**Hand-over note: table-top arm for a rental fleet**

The customer rents small automation cells by the month to electronics and packaging plants. It needs a small six-axis table-top industrial arm for loading, sorting and assembly. Units come back knocked and dusty, and go out again within days.

- 200 arms a year. Cost to make: €5,000 at most, without the control cabinet.
- Payload 2 kg, centred up to 50 mm ahead of the tool flange and 30 mm off its axis. Reach 540 mm from the base axis to the wrist centre. Repeatability ±0.1 mm.
- Joint speeds from the base out: 370, 370, 430, 300, 460 and 600°/s.
- The base sweeps at least 300° and survives a full-speed overrun.
- In a collision the wrist bears 35 N m about its bending joint and 24 N m about the flange axis.
- The arm stays put when power fails. A fitter can free one joint while the others hold. The cell will be assessed to ISO 10218-1.
- At most 32 kg, for two people to lift.
- It works between guard posts: nothing on the moving arm over 110 mm to either side of its middle plane, and nothing on the forearm over 68 mm.
- No cable or hose outside between base and forearm. 6 bar air at the forearm.
- The depot resets every joint's zero with simple tools, and changes any motor without taking links apart.

Given interfaces:
- Trolley: four M8 bolts, 128 × 74 mm.
- Cabinet lead: size 6B connector, 24 poles and earth, 220 V three-phase. Air: ISO 6150 B.
- Our house tool pattern: 8 mm centring bore; eight places on a 43 mm circle, seven M4 and one 4 mm pin.

We mill, turn, weld, laser cut, bend, paint and assemble. Outside we can call on foundries, die casters, forges, moulders, printers, grinders, gear cutters, platers, circuit board makers, and servo and bearing dealers.

---

## What a stretched arm asks of each joint

I number the joints J1 to J6 from the base. My mass estimates are 7.3 kg for the upper arm, 2.8 for the elbow, 3.0 for the forearm and 1.5 for the wrist. With the arm level and stretched, the shoulder J2 holds

(7.3×0.13 + 2.8×0.26 + 3.0×0.44 + 1.5×0.55 + 2×0.66) × 9.81 = 50 N m.

J1 carries no weight about its own axis, only inertia. I estimate 50 J in the stretched arm and its motor at 370°/s (6.46 rad/s), so the inertia is 2×50/6.46² = 2.4 kg m². Full speed in 0.25 s then takes 2.4×6.46/0.25 = 62 N m.

| Joint | Motor | Reducer | Needed, N m | Rated / peak, N m | Motor speed, rpm |
|---|---|---|---|---|---|
| J1 | 400 W | 80:1 | 62 (peak) | 34 / 74 | 4,933 |
| J2 | 400 W | 100:1 | 50 | 52 / 107 | 6,167 |
| J3 | 200 W | 80:1 | 17 | 22 / 43 | 5,733 |
| J4 | 100 W | 80:1 | 2.7 | 7.8 / 23 | 4,000 |
| J5 | 100 W | 100:1, belt 36:30 | 2.7 | 5.4 / 18 | 6,389 |
| J6 | 50 W | 50:1 | 0.6 | 3.7 / 12 | 5,000 |

The motors run to 6,500 rpm. J2 is the tight one: 400 W at 6,500 rpm is 0.59 N m, or 59 N m after 100:1. If a quarter is lost in belt and gears, 44 are left, so lifting at full speed and full stretch draws on the motor's short overload. From rest it needs about 0.3 s to full speed there: 50 + 2.4×6.46/0.3 = 102 of its 107 N m.

At 660 mm from the shoulder, ±0.1 mm is about half an arcminute. A planetary gearbox with 3 arcminutes of play would give 0.6 mm, so all six joints get strain wave reducers. Five have a crossed roller bearing built in. On J1 I estimate up to 148 N m of tilt, and order the bearing for 187.

## Fitting the drives between the guard posts

| Choice | Option | Result |
|---|---|---|
| Shoulder drive | Motor in line with the reducer | 112 + 40 = 152 mm long. With the motor's end inside the cover at 107.5 mm, the reducer reaches 44.5 mm past the middle, into the journal that carries the cables. Loses |
| | Motor in the rear of the turret, belt across | Covers end at 98 mm. Chosen |
| J5 gear | Housed unit 25 long | 25 (to the hub seat) + 25 + 6 (adapter) + 8.2 (pulley) + 2 + 2.5 (cover) = 68.7 mm; limit 68. Loses |
| | Bare gear set 11 long between ball bearings | Cover ends at 61 mm. Chosen |
| J5 belt | 1:1 | 7,667 rpm at the motor. Loses |
| | 36 teeth driving 30 | 6,389 rpm. Chosen |
| Link castings | Die cast | Six dies at about €25,000, over 600 arms: €250 an arm. Loses |
| | Sand cast | Six patterns at about €2,500: €25 an arm. Chosen |

The tool prices are planning figures; against a €5,000 arm they settle the process. J1 to J5 are driven by belts. Only J6 has its motor in line, inside the wrist. Turret, upper arm and forearm are forks: the reducer sits at one cheek and a hollow steel journal at the other.

## Cables through joints that turn

The bundle rises through J1's hollow reducer shaft, which spins at 4,933 rpm. An acetal sleeve that turns only with the turret, 20 mm outside and 17 inside, keeps the leads off it. Five 4 mm power leads, five 3 mm encoder leads, the 4 mm air tube and the 2.4 mm earth strap take 115 of the sleeve's 227 mm², about half.

At J2, J3 and J5 the leads cross through the journals, with bores of 46, 42 and 28 mm and plastic liners. J4 turns ±185°. There they lie in a rolling U between a 38 mm spool and a 64 mm guide. The U rolls by half of J4's turn, so no length is drawn in or paid out. Rubber-lined clips hold the bundle in each link up to the elbow.

## Stopping a full-speed overrun

A fixed stop peg would take the blow with almost no travel. Instead a steel dog under the turret meets a steel block at 171.5° each way. The block slides in a curved track in the base and squeezes one of two polyurethane buffers. By estimate 50 J takes 24° of its 25° stroke, at 6.4 kN. All these pieces can be renewed.

J2 lands on polyurethane pads on the turret, and J3 has a polyurethane buffer on the elbow. J4 to J6 have software limits only.

## A wrist that gets hit

The collision torque passes through screwed joints by friction. The weakest on J5 is the flexspline on its hub, eight M3 on a 17 mm circle: 35/(8×0.15×0.0085) = 3.4 kN per screw, where a 12.9 screw gives about 3.8. On J6 it is the tool flange, four M4 on 19 mm: 24/(4×0.15×0.0095) = 4.2 kN, where about 6.5 is available.

## Pieces, materials and processes

| Pieces | Material | Process | What it asks of the shape |
|---|---|---|---|
| Base, turret, upper arm, elbow, forearm, wrist body | A356 | Sand cast, milled | Draft, cored rooms, milled seats |
| Seven covers | ABS | Injection moulded, painted | 2.5 mm walls, drafted bosses |
| Adapters, pulleys, wrist neck | 6061-T6 | Turned, milled | Round blanks |
| Base plates | 5052-H32 | Laser cut | Flat |
| Journals, shafts, J5 hub, spacers, cam washer | C45 | Turned; bearing seats ground | Steps and shoulders |
| Tool flange, zero ring | Stainless 303 | Turned, milled | – |
| Motor plates | S235 | Laser cut, tapped | Slots for belt tension |
| Stop block, stop dog | 42CrMo4 | Milled | – |
| J1 buffers | Polyurethane rubber | Cut from sheet | Constant section |
| Liners, spool, guide | PA12 | Powder printed | No tooling |
| Cable sleeve | Acetal | Turned | – |
| Encoder board | FR4 | Etched, placed | – |

Iron would make the castings about 2.7 times as heavy, against both the 32 kg limit and the shoulder's 2 N m of margin.

Motors, reducers, belts, bearings, seals, connector, air fittings and screws are bought. The J2 and J3 belts share one pulley, used four times. J1 to J5 have motors with spring brakes, and the board in the base switches each brake by itself.

## Building it and opening it again

Assembly runs from the base out. The J1 stop goes in first, then the turret with its reducer, then the J1 motor from below. Upper arm and elbow are each set in a fork and closed with a drive input on one side and a journal on the other. The forearm's screws are reached through the mouth of its fork before the wrist goes in. The motors are plugged in as they are fitted, and the covers come last.

J1, J2, J3 and J5 are zeroed with a 5 mm pin through two links; J4 and J6 with a 2.5 mm key in notches. J2's pin lies under a cover.

## Check against the brief

- **Cost:** not costed. The six reducers, six motors and seven cover moulds have to be priced against the €5,000 before release. Sand castings, the shared pulley, laser-cut plates and printed liners serve it.
- **Payload:** to be tested. The shoulder needs 50 of its rated 52 N m at full stretch. With so little over on estimated masses, the links have to be weighed first, and lightened if they need more.
- **Reach:** met. 5 + 260 + √(275² + 25²) = 541 mm, for 540.
- **Repeatability:** to be tested.
- **Joint speeds:** the ratios allow them, at 6,389 rpm at most; to be tested under load.
- **Base sweep:** met, 340° against 300°. **Overrun:** to be tested. The buffer has 1° to spare, and a motor that still drives at its 74 N m peak adds 31 J over 24°. Buffers for 81 J have to be worked out first, or a switch that cuts the drive before the stop.
- **Collision torques:** to be tested. By calculation the flexspline's screws have only a tenth in hand. Both torques are also about twice the gears' peaks of 18 and 12 N m, so the makers' limits for a single shock have to be checked before release; if they are lower, larger gears are needed.
- **Staying put without power:** missed at J6. It has no brake, so an off-centre tool can turn slowly against the shorted windings. Before release it needs a motor with a brake and a sixth brake switch on the board; that motor is about 20 mm longer, so the wrist's length and the shoulder's margin have to be worked out again. The model still has the J6 motor without a brake and lacks the sixth switch. J1 to J5 have brakes, whose hold at full stretch is to be tested. They act through the belts, so a torn belt lets its joint go. So the depot's instructions must have all five belts checked each time a unit comes back, and renewed if one is cracked or frayed, and after two years at the latest.
- **Freeing one joint:** met on J1 to J5; J6 has no brake to release. **ISO 10218-1:** to be assessed with the cabinet, a torn belt included.
- **Mass:** 28 kg by estimate, for at most 32; not shown until the parts list is added up.
- **Width:** met, 98 of 110 mm to each side; forearm 61 mm, about 67 of 68 with J4 rolled.
- **Hidden cables:** met; leads and air tube cross the joints only inside the sleeve, the journals and the J4 shaft. **Air:** led to an M5 port on the forearm; to be tested at 6 bar.
- **Trolley, connector, air plug and tool pattern:** met: four 9 mm holes at 128 × 74 mm, 24 poles and earth, ISO 6150 B, and an 8 mm bore with seven M4 and a 4 mm pin on 43 mm.
- **Zeroing:** met on all six joints, with a pin or a key.
- **Knocks and dust:** not shown. The bearings are sealed, but the model has no gaskets under the covers. They have to be drawn, and the covers tried with knocks and dust.
- **Motor changes:** missed at J6, whose motor comes out only after the tool flange, reducer and neck. In line behind its reducer it has no other way out: does the buyer accept this for J6 alone? The answer is needed before the wrist's pattern is made. J1's comes out from below, with the arm off the trolley.

Other trade-offs: the harness runs through J1's belt loop and must be drawn before that belt can be changed. The J3 and J4 reducers lie behind the forearm, so changing them is a strip-down. With J1 beyond ±110° the arm can reach its own base and plug, so the controller ends J2 at 120° there. Keep-out zones round the turret and the base have still to be set in the controller, to stop the folded forearm and the wrist short of both.

design.py (build123d, millimetres) builds the pieces and their assembly, and ends with product, the parts list, where each made piece names the folder of its shop programs. Its other words: bodies: what moves as one, the first standing still; joins: how the copies of a body hold; joints: a tree, each at 0 in the pose drawn; couples: gears, screws, belts and cables; cables: drawn only; order: each copy with the way it comes from, and how far; show: about six seconds of the product at work; stands: false if it is held, hung or bolted down; mounted: what a wall, door or bench holds; yearly: how many are made in a year; spec: the ratings, loads, sizes and flows of such a product; drives: what moves each axis; tools: tool points with their payload. Part 1 of 5:

FILE: design.py
"""Six-axis table-top robot arm: 2 kg payload, 540 reach, every cable inside."""
import functools
import math
from collections import defaultdict, namedtuple

from build123d import *


# ================================================================ Axes
SHOULDER_X, SHOULDER_Z = -5, 345  # J2 from the J1 axis and the mounting face
UPPER_ARM = 260  # J2 to J3
ROLL_Z = 25  # the J4 line above J3
FOREARM = 275  # J3 to J5 along that line
FLANGE = 75  # J5 to the tool face
# Angles count from upright and level; J2, J3 and J5 count forward and down.
POSE = {"J1": 21, "J2": 0, "J3": 2, "J4": 12, "J5": -4, "J6": 180}
# Far forward on J2 the arm can reach the bench and, with J1 beyond 110, its own base and plug: there the controller ends J2 at 120.
TRAVEL = {"J1": (-170, 170), "J2": (-88, 132), "J3": (-194, 66), "J4": (-185, 185), "J5": (-125, 125), "J6": (-360, 360)}

FIT = 0.04  # off each spigot
PRESS = 0.02  # by which a cam, and a large bearing in its casting, is tight
LIGHT_PRESS = 0.01  # the inner ring of a large bearing on its ground seat
FAST_PRESS = 0.005  # both rings of an input bearing (k5, K6); this takes 0.004 to 0.014 of its C3 clearance of 0.011 to 0.025
SLIP = 0.01  # the play of a bearing ring or a keyed hub that must slide on its seat
END_PLAY = 0.1  # by which the spacer between two input bearings is longer than the rib between their outer rings
FLOAT = 0.5  # between an idle bearing and its journal's shoulder, so that the reducer alone sets the link sideways
LEAD = 0.5  # lead-in chamfer
DRAFT = math.tan(math.radians(1.5))
COVER_WALL, COVER_GRIP = 2.5, 6  # wall; thread that a cover screw takes
# Where a screw's recess runs out through a cover at under LIP_ANGLE, its lip ends in a land of this thickness and width
LIP_ANGLE, LIP_T, LIP_WIDE = 35, 0.8, 5
COVER_FILLET = 1.5  # in the creases inside the turret's covers
PITCH = {3: 0.5, 4: 0.7, 5: 0.8, 6: 1}
CLEARANCE = {3: 3.4, 4: 4.5, 5: 5.5}
COUNTERBORE = {3: (6, 3.2), 4: (7.5, 4.2)}
DEEP_COUNTERBORE = (7.5, 5)
SINK_D = {CLEARANCE[3]: 6.8, CLEARANCE[4]: 9.1}  # for ISO 10642, by the hole
PIN_D, PIN_H, PIN_LEAD = 3, 2.5, 0.3  # the clocking pin on each reducer's output; chamfer on pins and their holes
COVER_PILOT = (5.4, 1)  # two screw bosses of each cover end in a collar that locates it: diameter, height
MARK_WIDTH = 2.5  # J4 and J6 are at zero when a key of this width lies in the notches of both links


def circle_of(count, d, start=0):
    return [(d / 2 * math.cos(a), d / 2 * math.sin(a)) for a in (math.radians(start + 360 * k / count) for k in range(count))]


def rounded(u0, v0, u1, v1, r):
    """The ring of a rectangle with round corners."""
    return [(u0 + r, v0 + r, r), (u1 - r, v0 + r, r), (u1 - r, v1 - r, r), (u0 + r, v1 - r, r)]


def grown(ring, by):
    return [(u, v, r + by) for u, v, r in ring]


def shifted(points, du, dv):
    return [(u + du, v + dv, *rest) for u, v, *rest in points]


def toward(at, angle, along, across=0):
    c, s = math.cos(math.radians(angle)), math.sin(math.radians(angle))
    return at[0] + along * c - across * s, at[1] + along * s + across * c


def band(inner, outer, half, r, middle=0):
    """The ring of a curved band about the origin, half degrees to each side of middle, with round corners."""
    low, high = inner + r + 0.01, outer - r + 0.01
    a, b, c, d = ((*toward((0, 0), middle + side * (half - math.degrees(math.asin(r / reach))), reach), r) for side, reach in ((-1, low), (-1, high), (1, high), (1, low)))
    return [a, b, (0, 0, outer), c, d, (0, 0, -inner)]


# ================================================================ Skin
# An outline is a ring of circles (x, z, radius) joined by their tangents, anticlockwise; a negative radius is hollow.
# Base, from the J1 axis on the mounting face
BASE_R, BASE_TOP, BASE_REAR = 64, 156, 116
COLLAR_R, COLLAR_TOP = 61, 172
BOX_HALF = 52  # half width of the box behind the column
BAY_HALF, BAY = 69, rounded(9, 78, 114, 154.5, 5)  # the raised bay on each side, and its plate
SIDE_PLATE, SIDE_T, SIDE_SCREWS = grown(BAY, -0.5), 2, [(x, z) for x in (13, 38, 110) for z in (82, 150.5)]
SIDE_WINDOW = rounded(24, 92, 98, 128, 8)  # a short key reaches the screws that tension the J1 belt
BOLT_ARCH = [(3, -10, 3), (50, -10, 3), (50, 60, 6), (19, 59, 7)]  # room for a key on the rear foot bolts
REAR_RIM = rounded(101, 146, 120, 157.5, 2)  # the rib across the rear of the top
FOOT_FRONT, FOOT_HALF, FOOT_H = -64, 74, 9
FOOT_PAD = [(-31, 2, 2), (5, 2, 2), (1, 12, 3), (-27, 12, 3)]
FOOT_BOLTS, FOOT_HOLE = [(x, side * 64) for x in (-53, 21) for side in (1, -1)], 9
FOOT_PINS, FOOT_PIN_D = [(x, side * y) for x, y in ((-60, 52), (32, 66)) for side in (1, -1)], 4  # a dowel hole beside each bolt
FOOT_LUG, FOOT_TAPS = [(-5, 2, 2), (5, 2, 2), (0, 10, 6)], [(-33, 5.5), (3.5, 5.5)]  # two lugs on each side, each with an M4 hole in the foot's edge
# The J1 stop lies inside the collar. At 171.5 each way a steel dog under the turret meets a steel block, which slides in a curved track
# of the base between two buffers of polyurethane rubber, 95 Shore A. Stretched out at full speed the arm and its motor bring 50 J: one buffer takes them in
# 24 of the block's 25 degrees, at 42% and 6.4 kN. Dog, block and buffers can be renewed
STOP_ROOM = (117, 10)  # the recess in the collar: diameter, depth
STOP_TRACK, STOP_TRACK_DEPTH, STOP_PLAY, STOP_STROKE = (38, 57), 15, 0.2, 25  # its radii and depth; beside the block; degrees each way
STOP_HALF, J1_BUFFER_ARC, J1_BUFFER_SIZE = 35, 57, (17, 12)  # degrees of half the block and of a buffer; a buffer's width and height
STOP_LUG_R, STOP_LUG_HALF, STOP_LUG_HIGH = 50, 4.25, 10  # the lugs of block and dog: inner radius, degrees to each side, height
STOP_SCREW_R, SHOULDER_SCREW, SHOULDER_HEAD = 44, (6, 10, 5, 9.5), (10, 4.5)  # it keeps the block down: shoulder and thread, each across and long
DOG_R, DOG_HALF, DOG_SUNK, DOG_PROUD, DOG_LUG_R = 61, 20, 8, 1, 58  # the dog's foot lies in a pocket, whose ends take the blow

# Turret, from J2
TURRET_SEAM, TURRET_CHEEK, TURRET_BOTTOM = 65, 49, -171
TURRET_FRONT_R, TURRET_FRONT_X = 90, 26  # the round front and its centre
TURRET_LINE = [(0, 0, 58), (-96, -72, -60), (-33, -168, 3), (66, -148, 23), (75, -95, 14), (90, -38, -36)]
TURRET_BULGE = [(0, 0, 57.5), (-85, -84, -58), (-9, -167.4, 3), (66, -148, 22.4), (75, -95, 13.7), (90, -38, -36.5)]
TURRET_FACE = [(0, 0, 43), (-46, -112, -57), (15, -166.3, 3), (64, -147, 22), (71, -99, 12), (88, -40, -42)]
TURRET_COVER = ((TURRET_SEAM, TURRET_LINE), (88, TURRET_BULGE), (98, TURRET_FACE))
TURRET_INSIDE_R = 5  # no corner of the room under that cover is tighter, before the wall is taken off
CROWN_X = (-70, 4, 50, 100)  # the cover falls away to the rear and the bottom: its height at these x, row by row in z
CROWN = {-180: (76, 80, 78, 58), -145: (91, 92.5, 87, 65), -110: (100, 97.5, 91, 67),
         -45: (106, 103, 96, 71), 10: (109, 108, 104, 86), 70: (112, 112, 110, 102)}
TURRET_GAP = [(-110, 90, 10), (-110, -115, 10), (12, -95.5, -30), (48, -122, -57), (125, -98, 10), (125, 90, 10)]
TURRET_TAB, TAB_HALF, TAB_HOLE = [(70, -166, 2), (104, -165, 2), (104, -158, 2), (70, -154, 2)], 9, 99  # J1 zeroing tab
TURRET_SCREWS = [(-29, 45, 20), (46, 27, 20), (51, -50, 20), (84, -124, 10), (39, -166, 16), (-28, -166, 10), (-31, -89, 10), (-47, -25, 20)]  # x, z, length
TURRET_HOLE = (31, -56)  # the small hole in the belt cheek
J2_ZERO = (0, 49)  # under the cable cover, a pin through the cheek into the hub sets J2 to zero
# The J2 buffers lie on the saddle, each beside a cheek; the arm meets them just past its range, and 3 degrees or more before the casting
J2_BUFFER, J2_BUFFER_SEATS = (14, 20, 5), ((2, 20, -30), (3, 7, 30))  # length, width, height; the flat of TURRET_GAP that each lies on, how far from its end, and y

# Upper arm, from J3
ARM_SEAM, ARM_CHEEK, ARM_WAIST, ARM_HUB, ARM_HUB_R = 67, 49, 39, 47.5, 56
ARM_LINE = [(0, 0, 54), (-153, -143, -149), (9, -160, 12), (53, -173, 10), (-19, -97, 110)]
ARM_BULGE = [(0, 0, 53.5), (-153, -143, -151), (10, -159, 11), (53, -172, 9.5), (-19, -97, 109.5)]
ARM_FACE = [(1, 0, 37), (-153, -143, -164), (18, -152, 7), (56, -156, 7), (-19, -97, 96)]
ARM_COVER = ((ARM_SEAM, ARM_LINE), (84, ARM_BULGE), (88, ARM_FACE))
ARM_FLARE = [(0, 0, 54.7), (-140, -140, -133), (7, -166, 13), (50, -178, 10), (-19, -97, 110.7)]  # the fork blends into the waist
ARM_ROOT = [(0, 0, 55), (-75, -118, -65), (-13, -190, 16), (37, -204, 12), (-19, -97, 111)]
ARM_SPINE = [(0, -UPPER_ARM, 57), (200, -235, -142), (40, -125, 30), (18, -114, 31)]
ARM_SPINE_SIDE = [(0, -UPPER_ARM, 56.3), (200, -235, -144), (40, -125, 28), (24, -116, 28)]
ARM_GAP = [(-90, 80, 10), (-90, -135, 10), (24, -119, -33), (78, -102, -15), (130, -125, 10), (130, 80, 10)]
ARM_SCREWS = [(-21, 45, 10), (45, 21, 10), (73, -45, 10), (86, -89, 10), (36, -174, 12), (0, -127, 12), (-12, -78, 12), (-46, -18, 12)]
ARM_HOLE = (61, -70)  # the small hole in the belt cheek
# The front of the spine and the back of the saddle are hollowed for the rolling forearm, a little past each end of J3
FORE_SWEEP, SWEEP_PAST = [(60, 45), (96, 46.5), (125, 67), (270, 67)], 2.5  # distance from J3 and radius; degrees
ZERO_LUG, ZERO_HOLE = (-48, -38), 5  # a pin through the lugs of both links sets the axis to zero
ARM_LUG = [(-49, -40, 6), (-28, -44, 3), (-49, -14, 3)]
BUFFER_AT, BUFFER_D, BUFFER_Y = (-71, 9), 18, (44, 58)  # the J3 stop on the elbow; it runs in a relief in the cheek

# Elbow, from J3: rows of x, half width, bottom, top, widest line, fullness above and below
ELBOW_FRONT, ELBOW_REAR, ELBOW_HALF, ELBOW_HUB_R = -88, 52, 47.5, 50.5
ELBOW_ROWS = [(ELBOW_FRONT, 43, -18, 68, 25, 2, 2), (-74, 43, -26, 68, 23, 2, 2), (-56, 42.5, -46, 68, 19, 2.1, 2.4), (-36, 42, -58, 68, 15, 2.2, 2.9),
              (-8, 42, -60, 67, 12, 2.3, 3.1), (22, 42, -60, 66.3, 12, 2.3, 3.1), (ELBOW_REAR, 42, -60, 65.5, 12, 2.3, 3.1)]
ELBOW_MARK = [(-46, 62, 2), (-33, 62, 2), (-35, 70, 2), (-43, 70, 2)]
CAP_DEPTH = 42
CAP_SWEEP = 96  # the cap swings through a hollow of this radius in the upper arm
CAP_SCREWS = [(side * y, z, length) for y, z, length in ((25, 51, 16), (31, -41, 16)) for side in (1, -1)]  # y, z, length

# Forearm, from the wrist centre
FORE_SEAM, FORE_CHEEK, FORE_FLAT, FORE_REAR = 40, 30.5, 180, 186.3
FORE_LINE = [(0, 0, 42), (88, -292, -260), (152, -32, 6), (159, 0, 20), (152, 36.5, 6)]
FORE_BULGE = [(0, 0, 41.4), (88, -292, -262), (146, -30, 6), (146, 0, 20), (146, 35, 6)]
FORE_FACE = [(0, 0, 26), (88, -292, -276), (146, -13, 6), (134, 2, 20), (146, 22, 6)]
FORE_COVER = ((FORE_SEAM, FORE_LINE), (56, FORE_BULGE), (61, FORE_FACE))
FORE_STEP = ((58, [(-60, -70, 5), (-30, -70, 5), (135, -107, -148), (130, 66, 5), (-60, 66, 5)]),
             (61.5, [(-60, -70, 5), (-15, -70, 5), (140, -112, -138), (200, 40, 5), (-60, 66, 5)]))  # the slanting step in the cover
NECK_ROWS = [(135, 36, -30, 39, 3, 3.4, 3.4), (155, 39, -37, 42, 2, 3.2, 3.2),
             (170, 42, -42, 43, 0, 2.3, 2.3), (180, 43, -43, 43, 0, 2, 2), (FORE_REAR, 43, -43, 43, 0, 2, 2)]
FORE_MARK = [(170, 38, 2), (180, 38, 2), (179, 44, 2), (172, 44, 2)]
FORK_GAP = [(-60, -65, 5), (92, -65, 5), (80, -8, -30), (80, 8, -30), (92, 65, 5), (-60, 65, 5)]
FORE_SCREWS = [(-19.5, 32, 8), (60, 37.5, 8), (154, 37.5, 8), (174, 0, 8), (154, -33, 8), (60, -29, 8), (-19.5, -32, 8)]
OVAL_AT, OVAL_SIZE, OVAL_FLOOR = (52, 3), (19, 11), 4  # the recess in the cover, with one more screw
WRIST_LUG = (-34, -33)
FORE_LUG = [(-36, -35, 6), (-20, -34, 3), (-38, -12, 3)]
PORT_X, PORT_Y, PORT_TOP = (88, 118), 14, 45.5  # four M5 ports on top: one air outlet and three plugged spares

# Wrist, from the wrist centre
WRIST_HALF, WRIST_R, WRIST_FRONT, WRIST_NOSE_D = 29, 38, -31, 59
DRUM_D, NECK_LENGTH, NECK_FLOOR, ZERO_RING_LENGTH = 57, 23, 6, 6

# ================================================================ Bought units
# Short AC servo motors, face at z = 0 and shaft along +z; the 40 frame is ordered with a thin brake and its shaft cut from 25 to 20
Frame = namedtuple("Frame", "side corner flange circle screw screws spigot shaft shaft_length key brake encoder step")
FRAME_60 = Frame(60, 6, 7, 70, 5, 4, 50, 14, 30, 5, 26, 22, 12)
FRAME_40 = Frame(40, 5, 5, 46, 4, 2, 30, 8, 20, 3, 20, 16, 10)
# The J6 motor's shaft is ordered shorter, with a shoulder and a tapped end: the cam slips on over the key and is screwed against that shoulder
J6_SHAFT, J6_SHOULDER, J6_END_TAP = 14.5, (10.5, 3), (3, 8)  # its length; diameter and height; thread and depth
Motor = namedtuple("Motor", "frame length braked grams")
MOTORS = {400: Motor(FRAME_60, 112, True, 1750), 200: Motor(FRAME_60, 98, True, 1350), 100: Motor(FRAME_40, 86, True, 700), 50: Motor(FRAME_40._replace(shaft_length=J6_SHAFT), 55, False, 380)}
FLYING = ("J4", "J6")  # no finger reaches these motors: they have flying leads, whose sockets lie under the covers of the links before them
# The J3 motor has its sockets in its rear face, which looks out of the cable window: the plugs go straight in, with room for fingers and leads
REAR_SOCKETS = {200: {"power": (7, 12), "encoder": (-17, 12)}}
PLUG_SIZE, PLUG_APART = {"power": (14, 10), "encoder": (11, 9)}, 7  # across and along the motor; the power contacts are 3.6 apart

# Hat-type strain wave reducer, size 20 (J1, J2): back of the hat at z = 0, ring gear at the far end
HAT_D, HAT_FLANGE, HAT_LENGTH, HAT_HOLES, HAT_PIN = 98, 20, 40, circle_of(12, 89, 15), [(44.5, 0)]
RING_D, RING_BORE, RING_HOLES = 70, 52, circle_of(8, 61)
HOLLOW_D, HOLLOW_BORE, HOLLOW_END = 30, 21, 63  # the hollow input shaft of J1
# A seat in the back of the hat takes a DIN 3760 lip seal on that shaft, and a blank cap on J2
HAT_SEAL, HAT_SEAL_Z, HOLLOW_LEAD = (40, 7), 1.5, (27.3, 2.5)  # its diameter and width; its floor; the shaft's lead-in for the lip: diameter, length

# Cup-type strain wave reducers in catalogue sizes: input face at z = 0, output toward -z
# J3: size 17, 88 x 34. J4: flat size 17, 62 x 26.5. J6: flat size 14, 55 x 25. The flat units are screwed on through their whole length.
Cup = namedtuple("Cup", "d flange holes body body_length out length recess out_holes out_screw out_depth pin")
CUP_J3 = Cup(88, 5, circle_of(12, 80, 15), 66, 27, 54, 34, 44, circle_of(8, 40, 22.5), 4, 8, [(20, 0)])
CUP_J4 = Cup(62, 24.5, circle_of(8, 54, 22.5), 62, 24.5, 38, 26.5, 44, circle_of(6, 18), 4, 7, [(0, 13)])
CUP_J6 = Cup(55, 23, circle_of(4, 49), 55, 23, 31, 25, 36, circle_of(4, 19), 4, 8, circle_of(4, 20, 45)[:1])
# No housed unit fits between the J6 motor and the cover: J5 is built from a bare flat gear set of size 14, 50 x 11
SET_D, SET_LENGTH, SET_RING, SET_CUP, SET_BOSS = 50, 11, 4.5, 35.6, (23, 11, 2)  # ring gear's width; flexspline's diameter; its boss: diameter, bore, height
SET_RING_HOLES, SET_BOSS_HOLES = circle_of(6, 44), circle_of(8, 17)

# Sealed ball bearings: bore, outside, width
BEARINGS = {"6806": (30, 42, 7), "6902": (15, 28, 7), "6802": (15, 24, 5), "6800": (10, 19, 5), "6700": (10, 15, 4), "684": (4, 9, 4),
            "6812": (60, 78, 10), "6810": (50, 65, 7), "6809": (45, 58, 7), "6708": (40, 50, 6), "6707": (35, 44, 5)}

# Toothed belts and their grooves, ISO 13050 H5M and H3M. groove: twice the radius of its bottom; flank in degrees; tip radius
Tooth = namedtuple("Tooth", "pitch sunk groove depth flank tip back width hub flange set_screw")
HTD_5, HTD_3 = Tooth(5, 1.14, 3.2, 2.2, 6, 0.5, 1.7, 9, 1, 1, (4, 5)), Tooth(3, 0.76, 1.9, 1.3, 12, 0.3, 1.2, 6, 0.6, 0.8, (3, 6))
Pulley = namedtuple("Pulley", "tooth teeth bore key hub_d face")
PULLEY_28_HOLLOW, PULLEY_28 = Pulley(HTD_5, 28, HOLLOW_D, 0, 33.5, 10), Pulley(HTD_5, 28, 14, 5, 22, 10)
PULLEY_20, PULLEY_30, PULLEY_36 = Pulley(HTD_5, 20, 14, 5, 17.8, 10), Pulley(HTD_3, 30, 8, 3, 12.8, 6.8), Pulley(HTD_3, 36, 8, 3, 12.8, 6.8)
CENTRES = {"J1": 55, "J2": 127.5, "J3": 135, "J4": 55.5, "J5": 114}  # belts of 250, 355, 370, 201 and 327

# Han 6B bulkhead connector with a 24-pole insert, and the air nipple
CONNECTOR_Z, CONNECTOR_FLANGE, CONNECTOR_BODY, CONNECTOR_CUTOUT = 102, (80, 43, 4), (52, 37, 25), (48, 35)
CONNECTOR_HOLES = [(u, CONNECTOR_Z + v) for u in (-35, 35) for v in (-16, 16)]
NIPPLE_AT, NIPPLE_THREAD = (-10, 54), 12

# ================================================================ Inside
# Where each motor's face lies, in its link
J1_SEAT = SHOULDER_Z + TURRET_BOTTOM + 12  # back of the J1 reducer
J1_LEDGE, J1_MOTOR_Z = J1_SEAT - HAT_LENGTH - 10, 116
J2_MOTOR, J2_MOTOR_Y = (47, -math.sqrt(CENTRES["J2"] ** 2 - 47 ** 2)), 55
J3_MOTOR, J3_MOTOR_Y = (37, -math.sqrt(CENTRES["J3"] ** 2 - 37 ** 2)), 52
J4_MOTOR = (0, ROLL_Z - CENTRES["J4"])
J5_MOTOR, J5_MOTOR_Y = (CENTRES["J5"], 0), 35
J2_RING_Y, J3_FLANGE_Y, ADAPTER_FLANGE = 47, 63, 6
J4_PROUD = 5  # the J4 reducer stands so far out of the elbow, under the cap

# Motor plates, from the motor's axis: thickness, outline, slots, their screw, and the way that tightens the belt
Plate = namedtuple("Plate", "frame t ring slots screw turn")
PLATES = {
    "J1": Plate(FRAME_60, 5, [(-40, -30.5, 6), (24, -24, 6), (38, -20, 6.5), (38, 20, 6.5), (24, 24, 6), (-40, 30.5, 6), (-55, 0, -26)],
                [(-40, -30.5), (-40, 30.5), (38, -20), (38, 20)], 4, 0),
    "J2": Plate(FRAME_60, 5, [(-24, -24, 6), (24, -24, 6), (24, 24, 6), (8, 41, 6.5), (-40, 18, 6.5), (-40, -18, 6.5)],
                [(8, 41), (-40, 18), (-40, -18)], 4, 90),
    "J3": Plate(FRAME_60, 5, [(-24, -24, 6), (-3, -38, -8), (12, -38.5, 6.5), (24, -24, 6), (24, 24, 6), (18, 38, 6.5), (-14, 38, 6.5), (-24, 24, 6)],
                [(12, -38.5), (18, 38), (-14, 38)], 4, 90),
    "J4": Plate(FRAME_40, 5, [(-16, -16, 4), (16, -16, 4), (31, -10.5, -6), (28, 1, 5.5), (28, 14, 5.5), (16, 16, 4),
                              (-16, 16, 4), (-28, 14, 5.5), (-28, 1, 5.5), (-31, -10.5, -6)],
                [(28, 2), (28, 13), (-28, 13), (-28, 2)], 3, 90),
    "J5": Plate(FRAME_40, 5, [(-16, -16, 4), (16, -16, 4), (28, -11, 5.5), (28, 11, 5.5), (16, 16, 4), (-16, 16, 4), (-28, 11, 5.5), (-28, -11, 5.5)],
                [(28, -11), (28, 11), (-28, 11), (-28, -11)], 3, 0)}
SLOT_TRAVEL, SLOT_WIDTH = 2, {3: 3.6, 4: 4.5}
CAST_PLAY, MOTOR_PLAY = 0.8, 1.2  # between a motor and its cored window: at the ends of its slots, and beside it

# Rooms that the cores leave
BASE_WALL = 6.5
BASE_MOUTH = [(0, 0, 47), (92, -24, 16), (92, 24, 16)]  # in the underside
BASE_WINDOW = rounded(-38, 11.5, 38, 142, 5)  # in the rear
TURRET_ROOM, TURRET_ROOM_HALF = [(-42, -144.5, 6), (72.5, -144.5, 6), (64, -98, 15), (45, -92, 20), (14, -95, 22), (-42, -108, 6)], 45
TURRET_WINDOW = [(-12, -141.4, 9), (72.4, -144.4, 6), (66.5, -98, 12), (0, -95, 10)]
ARM_ROOM, ARM_ROOM_HALF = [(-18.5, -196, 8), (40, -196, 8), (59, -152, 10), (58, -111, 13), (28.5, -122.5, 25)], 33
ARM_WINDOW = [(14, -162, 8), (54, -162, 8), (61, -152, 8), (61, -106.7, 9), (14, -105.8, 8)]
ARM_CHAMBER = (84, 3, 34)  # behind the J2 bearing: diameter, from y, to y
ELBOW_WALL, J3_WALL_Y, J3_BOSS_D = 6, 21, 76
FORE_ROOM, FORE_ROOM_HALF = [(71, -13, 12), (150, -19, 6), (160, -15, 8), (160, 15, 8), (146, 27, 8), (85, 24, 11), (71, 8, 12)], 26
FORE_WINDOW = [(76, -12, 12), (150, -15, 9), (146, 25, 9), (85, 23, 11), (76, 8, 12)]
FORK_MOUTH_D, FORE_BACK_X = 46, 173  # the way in for the driver; the face under the J4 screws

# Covers of the base
REAR_PLATE, REAR_PLATE_T = rounded(-51, 2, 51, 155, 4), 3
REAR_SCREWS = [(u, v) for u in (-45, 45) for v in (8, 78, 149)] + [(0, 8), (0, 149)]
BOTTOM_PLATE, BOTTOM_T = [(-47, 0, 6), (-25, -47, 6), (25, -48.5, 6), (60, -44.5, 6), (100, -33, 12),
                          (100, 33, 12), (60, 44.5, 6), (25, 48.5, 6), (-25, 47, 6)], 2
BOTTOM_SCREWS = [(u, side * v) for u, v in ((-25, 47), (25, 49), (60, 46)) for side in (1, -1)]
BOARD_Z, BOARD_SIZE, BOARD_T, STANDOFF = 46.5, (70, 66), 1.6, 8
BOARD_HOLES = [(u, v) for u in (-30.5, 30.5) for v in (-28.5, 28.5)]
BOARD_WINDOW = (-NIPPLE_AT[0], NIPPLE_AT[1] - BOARD_Z, 25)  # round the nipple's nut, which is 20.8 across its corners
BOARD_SOCKETS = [(u, v) for v in (-29, -19) for u in (-17, 0, 17)]  # encoders J1 to J6
BOARD_INPUT, BOARD_BRAKES, BOARD_BATTERY = (14, 29), (-11, 29), (-30, -8)
BATTERY_AT, BATTERY_SCREWS, BATTERY_STANDOFF = (61, 108), [(-7, 0), (7, 0)], 4  # behind a side plate, away from the 220 V contacts
EARTH_AT = (24, 133)

# The harness: an earth point in each of four links, a cushioned clamp in each link up to the elbow, and the sockets of the flying leads
EARTH_POINTS = {"base": (-30, 30), "turret": (44, -68), "upper arm": (0, -56), "forearm": (164, 0)}
CLAMP_WALL, CLAMP_WIDE, CLAMP_TAB = 1.6, 12, 1.2
CLAMPS = {"base": (17, (-14, 15), -53), "turret": (15, (5, -70), 180), "upper arm": (12, (20, -80), 180), "elbow": (12, (-3.5, 2.5), -90)}  # bore, place, the way that its screw lies
# place, the way that its mouth looks, the side of its screw
LEAD_SOCKETS = {("J4", "power"): ((42, -72), -90, -1), ("J4", "encoder"): ((59, -72), -90, 1),
                ("J6", "power"): ((41, 22), 0, -1), ("J6", "encoder"): ((40, -18), 0, 1)}
SOCKET_LENGTH, SOCKET_WALL, SOCKET_TAB = 14, 0.8, 2


def clamp_reach(bore):
    return bore / 2 + CLAMP_WALL + 4.5


def clamp_screw(link):
    bore, at, angle = CLAMPS[link]
    return toward(at, angle, clamp_reach(bore))


def socket_reach(kind):
    return PLUG_SIZE[kind][0] / 2 + SOCKET_WALL + 3.5


def socket_screws(axis):
    return [toward(at, angle, -SOCKET_LENGTH / 3, side * socket_reach(kind)) for (owner, kind), (at, angle, side) in LEAD_SOCKETS.items() if owner == axis]


# ================================================================ Shapes
def tangents(ring):
    """For each circle of a ring: the points where the outline meets it, lies midway on it, and leaves it."""
    normals = []
    for (ax, az, ar), (bx, bz, br) in zip(ring, ring[1:] + ring[:1]):
        normals.append(math.atan2(bz - az, bx - ax) - math.acos((ar - br) / math.hypot(bx - ax, bz - az)))
    arcs = []
    for (x, z, r), come, go in zip(ring, normals[-1:] + normals, normals):
        turn = (go - come) % math.tau if r > 0 else -((come - go) % math.tau)
        arcs.append([(x + r * math.cos(come + turn * t), z + r * math.sin(come + turn * t)) for t in (0, 0.5, 1)])
    return arcs


def outline(ring, y=None):
    """The wire of a ring: in the XY plane, or upright at y."""
    arcs = [[Vector(u, v) if y is None else Vector(u, y, v) for u, v in arc] for arc in tangents(ring)]
    return Wire([edge for arc, after in zip(arcs, arcs[1:] + arcs[:1]) for edge in (Edge.make_three_point_arc(*arc), Edge.make_line(arc[2], after[0]))])


def prism(ring, y0, y1):
    return Solid.extrude(Face(outline(ring, y0)), (0, y1 - y0, 0))


def slab(ring, z0, z1, plane=Plane.XY):
    return Solid.extrude(plane.offset(z0) * Face(outline(ring)), plane.z_dir * (z1 - z0))


def drafted(ring, half, near=None):
    """A ring at both sides, growing toward the parting in the middle; with near, on one side only, from half in to near."""
    if near is not None:
        return Solid.make_loft([outline(ring, half), outline(grown(ring, abs(half - near) * DRAFT), near)], ruled=True)
    return Solid.make_loft([outline(ring, -half), outline(grown(ring, half * DRAFT), 0), outline(ring, half)], ruled=True)


def bulged(levels, side=1, wall=0):
    """A loft sideways from the first (y, ring) to the third, drawn toward the second; with wall, the room inside it."""
    wires = []
    for t in (0, 0.25, 0.5, 0.75, 1):
        weights = ((1 - t) ** 2, 2 * t * (1 - t), t * t)
        ring = [tuple(sum(w * c for w, c in zip(weights, column)) for column in zip(*circles)) for circles in zip(*(ring for _, ring in levels))]
        y = sum(w * y for w, (y, _) in zip(weights, levels))
        wires.append(outline(grown(ring, -wall * (1 - 0.6 * t * t)), side * (y - wall * (0.4 + 0.6 * t))))
    return Solid.make_loft(wires)


def egg(x, half, bottom, top, widest, above, below):
    """A section across X. Fullness 2 is an ellipse, 4 nearly square."""
    points = []
    for k in range(24):
        c, s = math.cos(math.tau * (k - 3) / 24), math.sin(math.tau * (k - 3) / 24)
        high, n = (top - widest, above) if s > 0 else (widest - bottom, below)
        reach = (abs(c) ** n + abs(s) ** n) ** (-1 / n)
        points.append(Vector(x, half * c * reach, widest + high * s * reach))
    return Wire([Edge.make_spline(points, periodic=True, parameters=list(range(25)))])


def hull(rows):
    return Solid.make_loft([egg(*row) for row in rows])


def turned(profile, plane=Plane.XY):
    """A solid of revolution about the plane's normal, from (diameter, height) points."""
    return plane * Solid.revolve(Face(Wire.make_polygon([(d / 2, 0, z) for d, z in profile])), 360, Axis.Z)


def block(x0, x1, y0, y1, z0, z1):
    return Solid.make_box(abs(x1 - x0), abs(y1 - y0), abs(z1 - z0), Plane((min(x0, x1), min(y0, y1), min(z0, z1))))


def post(d, z0, z1, u=0, v=0, plane=Plane.XY):
    return plane * Solid.make_cylinder(d / 2, abs(z1 - z0), Plane((u, v, min(z0, z1))))


def rod(d, y0, y1, x=0, z=0):
    return Solid.make_cylinder(d / 2, abs(y1 - y0), Plane((x, min(y0, y1), z), x_dir=(0, 0, -1), z_dir=(0, 1, 0)))


def softened(solid, radius):
    """A prism along Y with the edges of both ends rounded."""
    return solid.fillet(radius, [edge for end in solid.faces().filter_by(Axis.Y) for edge in end.edges()])


def beside(y, x=0, z=0):
    """A face that looks out to the drive side (y < 0) or to the cable side; u is x, and v is z or -z."""
    return Plane((x, y, z), x_dir=(1, 0, 0), z_dir=(0, math.copysign(1, y), 0))


def behind(x, z=0):
    """A face that looks to the rear; u is y, v is z."""
    return Plane((x, 0, z), x_dir=(0, 1, 0), z_dir=(1, 0, 0))


def ahead(x, z=0):
    """A face that looks forward; u is y, v is -z."""
    return Plane((x, 0, z), x_dir=(0, 1, 0), z_dir=(-1, 0, 0))


def below(z, x=0):
    """A face that looks down; u is x, v is -y."""
    return Plane((x, 0, z), x_dir=(1, 0, 0), z_dir=(0, 0, -1))


def flipped(points):
    """The same places, seen from the other side."""
    return [(u, -v) for u, v, *_ in points]


def seen(points, side):
    """(x, z) places on the face beside(side * y)."""
    return flipped(points) if side > 0 else [p[:2] for p in points]


# ================================================================ Machined features
# Each lies on a face that looks at the tool, and goes down from it.
Bore = namedtuple("Bore", "face steps")  # steps of (diameter, depth), each with a lead-in
Taps = namedtuple("Taps", "face spots d depth through", defaults=[False])
Drills = namedtuple("Drills", "face spots d depth head", defaults=[None])  # head: (diameter, depth) of a counterbore, or "sunk"
Reams = namedtuple("Reams", "face spots d depth through lead", defaults=[False, PIN_LEAD])
Pocket = namedtuple("Pocket", "face ring depth")
Slot = namedtuple("Slot", "face ends d depth")  # for a second dowel: as wide as the pin, with a lead-in
Notch = namedtuple("Notch", "face angle floor depth")  # a zero mark in a rim: its way and its floor from the face's origin
Groove = namedtuple("Groove", "face bore")  # round the face's origin, for an O-ring of this bore, which lies against its outer wall
FACE_CORD, FACE_GROOVE = 1, (0.75, 1.5)  # that O-ring's cord; its groove: depth, width
POINT = math.tan(math.radians(20)) / 2  # a drill's point, by its diameter


def notch_ends(cut):
    return [toward((0, 0), cut.angle, cut.floor + MARK_WIDTH / 2 + out) for out in (4, 0)]


def groove_walls(cut):
    outside = cut.bore + 2 * FACE_CORD
    return outside, outside - 2 * FACE_GROOVE[1]


def cutter(cut):
    """The solids that a feature takes away."""
    if isinstance(cut, Groove):
        return [cut.face * tube(*groove_walls(cut), -FACE_GROOVE[0], 0)]
    if isinstance(cut, Pocket):
        return [slab(cut.ring, -cut.depth, 1, cut.face)]
    if isinstance(cut, Slot):
        levels = ((-cut.depth, 0), (-PIN_LEAD, 0), (0, PIN_LEAD))
        return [Solid.make_loft([cut.face.offset(z) * outline([(*end, cut.d / 2 + by) for end in cut.ends]) for z, by in levels], ruled=True)]
    if isinstance(cut, Notch):
        return [slab([(*end, MARK_WIDTH / 2) for end in notch_ends(cut)], -cut.depth, 1, cut.face)]
    if isinstance(cut, Bore):
        profile, top = [(0, 0)], 0
        for d, depth in cut.steps:
            profile += [(d + 2 * LEAD, -top), (d, -top - LEAD), (d, -depth)]
            top = depth
        return [turned([*profile, (0, -top)], cut.face)]
    d, depth = cut.d, cut.depth
    if isinstance(cut, Drills):
        head = [(d, 0)] if not cut.head else [(SINK_D[d] + 1, 0.5), (d, (d - SINK_D[d]) / 2)] if cut.head == "sunk" else [(cut.head[0], 0), (cut.head[0], -cut.head[1]), (d, -cut.head[1])]
        profile = [*head, (d, -depth), (0, -depth)]
    elif cut.through:
        profile = [(d, 0), (d, -depth), (0, -depth)]
    else:
        core, deeper = (d - PITCH[d], depth + 2 * PITCH[d]) if isinstance(cut, Taps) else (d - 0.2, depth + 0.6)
        profile = [(d, 0), (d, -depth), (core, -depth), (core, -deeper), (0, -deeper - core * POINT)]
    if isinstance(cut, Reams) and cut.lead:
        profile[:1] = [(d + 2 * cut.lead, 0), (d, -cut.lead)]
    hole = turned([(0, profile[0][1]), *profile])
    return [cut.face.location * Pos(u, v) * hole for u, v in cut.spots]


def machine(cuts):
    """Cuts the features out of the part that is being built."""
    for kinds in ((Pocket, Slot, Notch, Groove), (Bore,), (Taps, Reams), (Drills,)):
        if solids := [solid for cut in cuts if isinstance(cut, kinds) for solid in cutter(cut)]:
            add(solids, mode=Mode.SUBTRACT)


def motor_holes(frame):
    return circle_of(frame.screws, frame.circle, 45)


def motor_window(axis, at):
    """The opening in which a motor slides to tighten its belt."""
    frame, turn = PLATES[axis].frame, PLATES[axis].turn
    along, across = frame.side / 2 + SLOT_TRAVEL / 2 + CAST_PLAY, frame.side / 2 + MOTOR_PLAY
    u, v = (across, along) if turn else (along, across)
    return shifted(rounded(-u, -v, u, v, frame.corner + 1), *at)


# ================================================================ Turned pieces
# Steps of (diameter, length) rise from z0. grooves: (diameter, z, width)
Turned = namedtuple("Turned", "z0 outside inside grooves cuts", defaults=[(), (), ()])
EDGE = 0.3  # chamfer on turned edges


def contour(z0, steps, outside=True):
    """The (diameter, z) points along a row of steps, with every proud edge chamfered. A step of three numbers is a cone to the third."""
    points, z, way = [], z0, -2 * EDGE if outside else 2 * EDGE
    for k, (d, length, *cone) in enumerate(steps):
        before, after, end = steps[k - 1] if k else None, steps[k + 1] if k + 1 < len(steps) else None, cone[0] if cone else d
        if d:
            last = before and (before[2] if len(before) > 2 else before[0])
            if last != d:
                points += [(d + way, z), (d, z + EDGE)] if not before or (d > last) == outside and last else [(d, z)]
            points += [(end, z + length - EDGE), (end + way, z + length)] if not after or after[0] != end and (end > after[0]) == outside and after[0] else [(end, z + length)]
        else:
            points += [(0, z), (0, z + length)]
        z += length
    return points


def turn_up(piece):
    """Revolves a turned piece in the part that is being built, and machines it."""
    top = piece.z0 + sum(step[1] for step in piece.outside)
    inside = contour(piece.z0, piece.inside, False) or [(0, piece.z0), (0, top)]
    add(turned(contour(piece.z0, piece.outside) + inside[::-1]))
    for d, z, width in piece.grooves:
        add(turned([(d, z), (d + 8, z), (d + 8, z + width), (d, z + width)]), mode=Mode.SUBTRACT)
    machine(piece.cuts)


ORING_CORD, ORING_GROOVE = 1.5, (1.15, 2)  # groove: depth, width
INPUT_BEARINGS = {"J1": ("6806", 16), "J2": ("6902", 20), "J3": ("6802", 12), "J4": ("6800", 12)}  # two of a size, and the length over both


def adapter(axis, outside, cuts=()):
    """Closes a reducer's input side and carries the input shaft; its outer face is z = 0."""
    bearing, pair = INPUT_BEARINGS[axis]
    _, seat, width = BEARINGS[bearing]
    length, spigot = sum(step[1] for step in outside), outside[0][0] + FIT
    inside = [(seat + 2, length - pair), (seat - FAST_PRESS, width), (seat - 2.5, pair - 2 * width - END_PLAY), (seat - FAST_PRESS, width + END_PLAY)]
    return Turned(-length, outside, inside[length == pair:], [(spigot - 2 * ORING_GROOVE[0], 1.8 - length, ORING_GROOVE[1])], cuts)


def spacer(axis):
    bearing, pair = INPUT_BEARINGS[axis]
    bore, _, width = BEARINGS[bearing]
    return Turned(0, [(bore + 2.8, pair - 2 * width)], [(bore + 0.1, pair - 2 * width)])


# The J1 adapter slips into the base, so that nothing squeezes its bearings; the ring gear's eight screws clamp its flange on the ledge
J1_FLANGE, J1_LEDGE_BORE = 2, 48
J1_LEDGE_T = J1_SEAT - HAT_LENGTH - J1_FLANGE - J1_LEDGE
J2_ADAPTER_D, J2_PILOT_D, J2_FLANGE, J2_HOLES = 92, 72, 7, circle_of(8, 82, 22.5)
J2_REACH = TURRET_SEAM - J2_RING_Y
ADAPTERS = {
    "J1": adapter("J1", [(RING_BORE - FIT, INPUT_BEARINGS["J1"][1] - J1_FLANGE - J1_LEDGE_T), (RING_D - 0.4, J1_FLANGE), (J1_LEDGE_BORE - FIT, J1_LEDGE_T)],
                  [Drills(Plane.XY.offset(-J1_LEDGE_T), RING_HOLES, CLEARANCE[4], J1_FLANGE)]),
    "J2": adapter("J2", [(RING_BORE - FIT, 5.5), (J2_PILOT_D - FIT, J2_REACH - J2_FLANGE), (J2_ADAPTER_D - 0.4, J2_FLANGE)],
                  [Drills(Plane.XY, J2_HOLES, CLEARANCE[4], J2_FLANGE, COUNTERBORE[4]),
                   Drills(Plane.XY, RING_HOLES, CLEARANCE[4], J2_REACH, DEEP_COUNTERBORE)]),
    "J3": adapter("J3", [(CUP_J3.recess - FIT, INPUT_BEARINGS["J3"][1] - ADAPTER_FLANGE), (CUP_J3.d - 0.4, ADAPTER_FLANGE)],
                  [Drills(Plane.XY, CUP_J3.holes, CLEARANCE[3], ADAPTER_FLANGE, COUNTERBORE[3])]),
    "J4": adapter("J4", [(CUP_J4.recess - FIT, INPUT_BEARINGS["J4"][1] - ADAPTER_FLANGE), (CUP_J4.d, ADAPTER_FLANGE)],
                  [Drills(Plane.XY, CUP_J4.holes, CLEARANCE[3], ADAPTER_FLANGE, COUNTERBORE[3])])}

# J5, from the outer face of its adapter, which holds the ring gear on the cheek. The hub carries the flexspline, the belt side's
# bearing and the far end of the input shaft, and is screwed to the wrist. Each of their joints holds over 35 N m by friction.
J5_ADAPTER_D, J5_ADAPTER_T, J5_LIP, J5_HOLES = 66, 5, 0.8, circle_of(8, 58, 22.5)
J5_RING_Z, J5_SHIM = 1 - J5_ADAPTER_T, 0.5
J5_HUB_D, J5_HUB_FLOOR, J5_HUB_HOLES, J5_HUB_PIN = 44, 5, circle_of(8, 25, 22.5), [(0, 17)]
J5_CUP_Z = J5_RING_Z - SET_LENGTH
J5_HUB_Z = J5_CUP_Z - J5_HUB_FLOOR
# A spigot, cut within 0.01 of true to the ground bearing seat, centres the flexspline. Only its boss lies on the land; the floor is relieved under the diaphragm
J5_RECESS_D, J5_SPIGOT, J5_LAND_D, J5_RELIEF = 37.5, (SET_BOSS[1] - SLIP, 1.8), SET_BOSS[0] - 0.4, 0.5
J5_SPIGOT_TOP, J5_SPIGOT_EDGE = J5_CUP_Z + J5_SPIGOT[1], 0.2
# The 6700 alone sets the input shaft lengthwise; the 684 on its far end slides in the hub, FLOAT from the lip
J5_PILOT_Z = J5_CUP_Z - BEARINGS["684"][2] + FLOAT
# The grease rooms of J5 and J6 end at flat faces, each with an O-ring: adapter to ring gear, neck to reducer and neck to motor
FACE_SEALS = {"J5": Groove(below(J5_RING_Z), 37), "J6": Groove(Plane.XY.offset(NECK_FLOOR), 38), "J6 motor": Groove(below(0), 34)}
J5_ADAPTER = Turned(-J5_ADAPTER_T, [(J5_ADAPTER_D, J5_ADAPTER_T)],
                    [(SET_D - PRESS, J5_ADAPTER_T + J5_RING_Z), (BEARINGS["6700"][1] - FAST_PRESS, -J5_RING_Z - J5_LIP), (13.4, J5_LIP)], (),
                    [Drills(Plane.XY, J5_HOLES, CLEARANCE[3], J5_ADAPTER_T, "sunk"), Drills(Plane.XY, SET_RING_HOLES, CLEARANCE[3], -J5_RING_Z, "sunk"), FACE_SEALS["J5"]])
J5_HUB = Turned(J5_HUB_Z, [(J5_HUB_D - FIT, J5_HUB_FLOOR - 0.8), (42.5, 0.8), (BEARINGS["6708"][0] + LIGHT_PRESS, BEARINGS["6708"][2])],
                [(7, J5_HUB_FLOOR - BEARINGS["684"][2]), (BEARINGS["684"][1] + SLIP, BEARINGS["684"][2] + J5_SPIGOT[1]),
                 (J5_RECESS_D, BEARINGS["6708"][2] - J5_SPIGOT[1])], (),
                [Taps(below(J5_HUB_Z), J5_HUB_HOLES, 4, J5_HUB_FLOOR, True), Taps(below(J5_HUB_Z), SET_BOSS_HOLES, 3, J5_HUB_FLOOR, True),
                 Reams(below(J5_HUB_Z), flipped(J5_HUB_PIN), PIN_D, J5_HUB_FLOOR, True)])

# Input shafts, from the adapter's outer face: cam seat with a flat, collar, journal, keyed pulley seat; on J5 a pilot runs on into the hub
Shaft = namedtuple("Shaft", "cam cam_length collar collar_length bearing journal pulley pilot", defaults=[()])
SHAFTS = {"J2": Shaft(12, 13, 17.5, 2, *INPUT_BEARINGS["J2"], PULLEY_20), "J3": Shaft(12, 9, 17.5, 2, *INPUT_BEARINGS["J3"], PULLEY_20),
          "J4": Shaft(8, 8, 12.5, 2, *INPUT_BEARINGS["J4"], PULLEY_30),
          "J5": Shaft(8, 3, 11.5, 0.7, "6700", BEARINGS["6700"][2] + J5_LIP, PULLEY_30,
                      ((BEARINGS["684"][0] + FAST_PRESS, BEARINGS["684"][2]), (5.5, SET_LENGTH - SET_RING - FLOAT)))}
FLAT = 1  # depth of the flat that drives a wave generator
KEY_SUNK = 0.6  # DIN 6885: the share of a key that lies in the shaft


def pulley_length(pulley):
    return pulley.tooth.hub + pulley.tooth.flange + pulley.face


def pulley_d(pulley):
    return round(pulley.teeth * pulley.tooth.pitch / math.pi - pulley.tooth.sunk, 2)


def pulley_blank(pulley):
    tooth = pulley.tooth
    return Turned(0, [(pulley.hub_d, tooth.hub), (round(pulley_d(pulley) + 3.5), tooth.flange), (pulley_d(pulley), pulley.face)],
                  [(pulley.bore, pulley_length(pulley))])


def keyway_top(pulley):
    return pulley.bore / 2 + (1 - KEY_SUNK) * pulley.key + 0.3


def set_screw_z(pulley):
    return pulley_length(pulley) - pulley.face / 2


def groove_ring(pulley):
    """One tooth space, along +x: round bottom, flared flanks and rounded tips."""
    tooth, rim = pulley.tooth, pulley_d(pulley) / 2
    bottom, flank, reach = rim - tooth.depth + tooth.groove / 2, math.radians(tooth.flank), rim - tooth.tip + 0.02
    angle = math.degrees(flank + math.asin((tooth.groove / 2 + tooth.tip - bottom * math.sin(flank)) / reach))
    (x, y), (u, v) = toward((0, 0), angle, reach), toward((0, 0), angle, rim + 1, 1)
    return [(u, v, 0.9), (x, y, -tooth.tip), (bottom, 0, tooth.groove / 2), (x, -y, -tooth.tip), (u, -v, 0.9)]


def cam_end(shaft):
    """Where the cam meets the collar."""
    return -shaft.journal - shaft.collar_length


def flat_end(shaft):
    return cam_end(shaft) - min(1, shaft.cam_length / 8)


def shaft_blank(shaft):
    return Turned(cam_end(shaft) - shaft.cam_length - sum(length for _, length in shaft.pilot),
                  [*shaft.pilot, (shaft.cam + PRESS, shaft.cam_length), (shaft.collar, shaft.collar_length),
                   (BEARINGS[shaft.bearing][0] + FAST_PRESS, shaft.journal - 0.2), (shaft.pulley.bore - 0.02, pulley_length(shaft.pulley) + 0.2)])


# Hollow journals on the cable side, from the cheek's outer face
# Two tapped holes jack a journal out. On J5 the inner ring slides on its journal, and a wave spring behind it preloads the bearings of both
# cheeks with 150 N, give or take 35 for the sizes between them; wrist and payload push along J5 with 100 N at most.
J5_SPRING_ROOM, WAVE_SPRING, WAVES = 1.5, (35.2, 37.8, 1.1), 3  # its fitted height; bore, outside and thickness
Journal = namedtuple("Journal", "bearing cheek gap flange_d flange bore holes screw play tight shoulder", defaults=[FLOAT, LIGHT_PRESS, 2])
JOURNALS = {"J2": Journal("6812", TURRET_SEAM - TURRET_CHEEK, TURRET_CHEEK - ARM_HUB, 84, 4, 46, circle_of(6, 74), 4),
            "J3": Journal("6810", ARM_SEAM - ARM_CHEEK, ARM_CHEEK - ELBOW_HALF, 74, 3, 42, circle_of(6, 64, 45), 4),
            "J5": Journal("6707", FORE_SEAM - FORE_CHEEK, FORE_CHEEK - WRIST_HALF, 54, 2.5, 28, circle_of(4, 46, 22.5), 3, J5_SPRING_ROOM, -SLIP, 3)}


def journal_pilot(journal):
    return BEARINGS[journal.bearing][0] + journal.shoulder

def journal_blank(journal):
    seat, _, width = BEARINGS[journal.bearing]
    reach, top = journal.cheek + journal.gap, Plane.XY.offset(journal.flange)
    jacks = [toward((0, 0), angle + 180 / len(journal.holes), *journal.holes[0]) for angle in (0, 180)]
    return Turned(-reach - width, [(seat + journal.tight, width + journal.play), (journal_pilot(journal) - FIT, reach - journal.play), (journal.flange_d, journal.flange)],
                  [(journal.bore, width + reach + journal.flange)], (),
                  [Drills(top, journal.holes, CLEARANCE[journal.screw], journal.flange), Taps(top, jacks, journal.screw, journal.flange, True)])


# A liner with round lips snaps into each journal and keeps the twisting leads off the steel
LINER_WALL, LINER_PLAY, LINER_BARB, LINER_LIP = 1.3, 0.2, 0.4, 2  # the barb stands so far over the bore; length of each lip
LINER_FINGERS, LINER_SLIT = 12, (0.8, 16)  # its barbed end is slit, so that it can give way: width, length

# The J4 shaft, from the reducer's output face forward; the cables enter by its window, which is turned from the cable side by ROLL_TURN
ROLL_START = ELBOW_REAR + J4_PROUD - CUP_J4.length
ROLL_LENGTH, ROLL_D, ROLL_BORE, ROLL_FLOOR, ROLL_HEAD, ROLL_SPIGOT = ROLL_START - ELBOW_FRONT + 6, 33, 26, 6, 18, (11, 2.5)
ROLL_WINDOW, ROLL_TURN = (70, 106, 4), 120  # from, to, and how far from the axis its floor lies
# The spool covers the shaft where the wrist's leads lie round it, and leads them in by a narrower window with round edges; it passes through the bearing
SPOOL_D, SPOOL_START, SPOOL_SCREW, SPOOL_WINDOW, SPOOL_EDGE = 38, 48, 56, (32, 26), 1.1
SPOOL_TAP = Taps(behind(ROLL_D / 2, SPOOL_SCREW), [(0, 0)], 3, (ROLL_D - ROLL_BORE) / 2 + 0.2, True)
ROLL_CIRCLE = 35.5
ROLL_HOLES, ROLL_PIN, SHAFT_PIN = circle_of(6, ROLL_CIRCLE, 30), circle_of(1, ROLL_CIRCLE), circle_of(1, ROLL_CIRCLE, -ROLL_TURN)
ROLL_SHAFT = Turned(-ROLL_SPIGOT[1], [(ROLL_SPIGOT[0] - FIT, ROLL_SPIGOT[1]), (ROLL_D, ROLL_LENGTH - ROLL_HEAD),
                                      (BEARINGS["6809"][0] + LIGHT_PRESS, ROLL_HEAD)],
                    [(0, ROLL_SPIGOT[1] + ROLL_FLOOR), (ROLL_BORE, ROLL_LENGTH - ROLL_FLOOR)], (),
                    [Drills(below(0), CUP_J4.out_holes, CLEARANCE[4], ROLL_FLOOR), Reams(below(0), CUP_J4.pin, PIN_D, 3),
                     Taps(Plane.XY.offset(ROLL_LENGTH), ROLL_HOLES, 4, 10), Reams(Plane.XY.offset(ROLL_LENGTH), SHAFT_PIN, PIN_D, 5), SPOOL_TAP])

# The sleeve that keeps the harness off the fast J1 shaft, from the back of the reducer
SLEEVE_D, SLEEVE_BORE, SLEEVE_FLANGE, TURRET_FLOOR = 20, 17, (36, 2), 9.5
SLEEVE = Turned(-HOLLOW_END - 1, [(SLEEVE_D, HOLLOW_END + 1), SLEEVE_FLANGE, (SLEEVE_D, TURRET_FLOOR - SLEEVE_FLANGE[1])],
                [(SLEEVE_BORE, HOLLOW_END + 1 + TURRET_FLOOR)])

# The wrist's neck carries the J6 motor and reducer; z runs forward from the wrist body
NECK_DOWELS, NECK_MOUTH_D, J6_MARK = [(-6, -24.5), (6, 24.5)], 58, (180, 0.45, 6)  # the zero mark: its way, depth and length
# One dowel goes into a reamed hole and the other into a slot that points at it, so that their distance may scatter
NECK_SLOT_TRAVEL = 1
NECK_HOLE, NECK_SLOT = flipped(NECK_DOWELS)
NECK_SLOT_ENDS = [toward(NECK_SLOT, math.degrees(math.atan2(NECK_SLOT[1], NECK_SLOT[0])), side * NECK_SLOT_TRAVEL / 2) for side in (-1, 1)]


def j6_mark(face, d):
    angle, depth, length = J6_MARK
    return Notch(face, angle, d / 2 - depth, length)


NECK = Turned(0, [(WRIST_NOSE_D, 10), (WRIST_NOSE_D, 6, NECK_MOUTH_D), (NECK_MOUTH_D, NECK_LENGTH - 16)],
              [(FRAME_40.spigot, NECK_FLOOR), (CUP_J6.d, NECK_LENGTH - NECK_FLOOR)], (),
              [Drills(below(0), CUP_J6.holes, CLEARANCE[3], NECK_FLOOR), Taps(below(0), flipped(motor_holes(FRAME_40)), 4, NECK_FLOOR, True),
               Reams(below(0), [NECK_HOLE], PIN_D, NECK_FLOOR, True), Slot(below(0), NECK_SLOT_ENDS, PIN_D, NECK_FLOOR + 0.3),
               j6_mark(Plane.XY.offset(NECK_LENGTH), NECK_MOUTH_D), FACE_SEALS["J6"], FACE_SEALS["J6 motor"]])

# The washer that holds the J6 cam on the motor's shaft
J6_WASHER_T = 1.5
J6_WASHER = Turned(0, [(13, J6_WASHER_T)], [(CLEARANCE[J6_END_TAP[0]], J6_WASHER_T)])

# The steel ring before the neck carries the mark on to the flange; it is bonded on the reducer
ZERO_RING = Turned(0, [(DRUM_D, ZERO_RING_LENGTH)], [(CUP_J6.d, ZERO_RING_LENGTH)], (), [j6_mark(Plane.XY.offset(ZERO_RING_LENGTH), DRUM_D)])

TOOL_WEB, TOOL_SKIRT, TOOL_BORE = FLANGE + WRIST_FRONT - NECK_FLOOR - CUP_J6.length, 1.6, 8
TOOL_PIN, *TOOL_HOLES = circle_of(8, 43, J6_MARK[0])
TOOL_FACE = Plane.XY.offset(TOOL_WEB)
TOOL_FLANGE = Turned(-TOOL_SKIRT, [(DRUM_D, TOOL_SKIRT + TOOL_WEB)], [(CUP_J6.out, TOOL_SKIRT), (TOOL_BORE, TOOL_WEB)], (),
                     [Drills(TOOL_FACE, CUP_J6.out_holes, CLEARANCE[4], TOOL_WEB, COUNTERBORE[4]), Taps(TOOL_FACE, TOOL_HOLES, 4, 8),
                      Reams(TOOL_FACE, [TOOL_PIN], 4, 6), Reams(below(0), CUP_J6.pin, PIN_D, 3), j6_mark(below(-TOOL_SKIRT), DRUM_D)])


def turned_piece(piece):
    with BuildPart() as part:
        turn_up(piece)
    return part.part


def plain_ring(piece):
    ((outside, length),), ((bore, _),) = piece.outside, piece.inside
    with BuildPart() as ring:
        with BuildSketch():
            Circle(outside / 2)
            Circle(bore / 2, mode=Mode.SUBTRACT)
        extrude(amount=length)
    return ring.part


def make_j1_adapter():
    return turned_piece(ADAPTERS["J1"])


def make_j2_adapter():
    return turned_piece(ADAPTERS["J2"])


def make_j3_adapter():
    return turned_piece(ADAPTERS["J3"])


def make_j4_adapter():
    return turned_piece(ADAPTERS["J4"])


def make_j5_adapter():
    return turned_piece(J5_ADAPTER)


def make_j5_hub():
    spigot, floor = J5_SPIGOT[0], J5_CUP_Z - J5_RELIEF
    with BuildPart() as hub:
        turn_up(J5_HUB)
        add(turned([(spigot - 2 * J5_SPIGOT_EDGE, J5_SPIGOT_TOP), (spigot, J5_SPIGOT_TOP - J5_SPIGOT_EDGE), (spigot, J5_CUP_Z), (J5_LAND_D, J5_CUP_Z),
                    (J5_LAND_D, floor), (J5_RECESS_D, floor), (J5_RECESS_D, J5_SPIGOT_TOP)]), mode=Mode.SUBTRACT)
    return hub.part


def make_j1_spacer():
    return plain_ring(spacer("J1"))


def make_j2_spacer():
    return plain_ring(spacer("J2"))


def make_j3_spacer():
    return plain_ring(spacer("J3"))


def make_j4_spacer():
    return plain_ring(spacer("J4"))


def make_j6_cam_washer():
    return plain_ring(J6_WASHER)


def make_j2_journal():
    return turned_piece(journal_blank(JOURNALS["J2"]))


def make_j3_journal():
    return turned_piece(journal_blank(JOURNALS["J3"]))


def make_j5_journal():
    return turned_piece(journal_blank(JOURNALS["J5"]))


def liner(journal):
    inner, outer = journal_blank(journal).z0 - LINER_PLAY, journal.flange
    outside, barb = journal.bore / 2 - LINER_PLAY, journal.bore / 2 + LINER_BARB
    bore, rim = outside - LINER_WALL, outside + LINER_LIP
    with BuildPart() as part:
        with BuildSketch(Plane.XZ):
            Polygon((bore, inner - LINER_LIP), (outside, inner - LINER_LIP), (barb, inner - 0.5), (barb, inner), (outside, inner), (outside, outer),
                    (rim, outer), (rim, outer + LINER_WALL), (bore, outer + LINER_WALL), align=None)
            fillet(vertices().group_by(Axis.X)[0], LINER_WALL - 0.2)
        revolve(axis=Axis.Z)
        with BuildSketch(Plane.XY.offset(inner - LINER_LIP)):
            with PolarLocations(outside, LINER_FINGERS):
                Rectangle(4 * LINER_WALL, LINER_SLIT[0])
        extrude(amount=LINER_SLIT[1], mode=Mode.SUBTRACT)
    return part.part


def make_j2_liner():
    return liner(JOURNALS["J2"])


def make_j3_liner():
    return liner(JOURNALS["J3"])


def make_j5_liner():
    return liner(JOURNALS["J5"])


def make_cable_sleeve():
    return turned_piece(SLEEVE)


def make_tool_flange():
    return turned_piece(TOOL_FLANGE)


def make_wrist_neck():
    return turned_piece(NECK)


def make_zero_ring():
    return turned_piece(ZERO_RING)


def make_j4_shaft():
    with BuildPart() as shaft:
        turn_up(ROLL_SHAFT)
        start, end, floor = ROLL_WINDOW
        add(block(floor, ROLL_D, -ROLL_D, ROLL_D, start, end), mode=Mode.SUBTRACT)
    return shaft.part
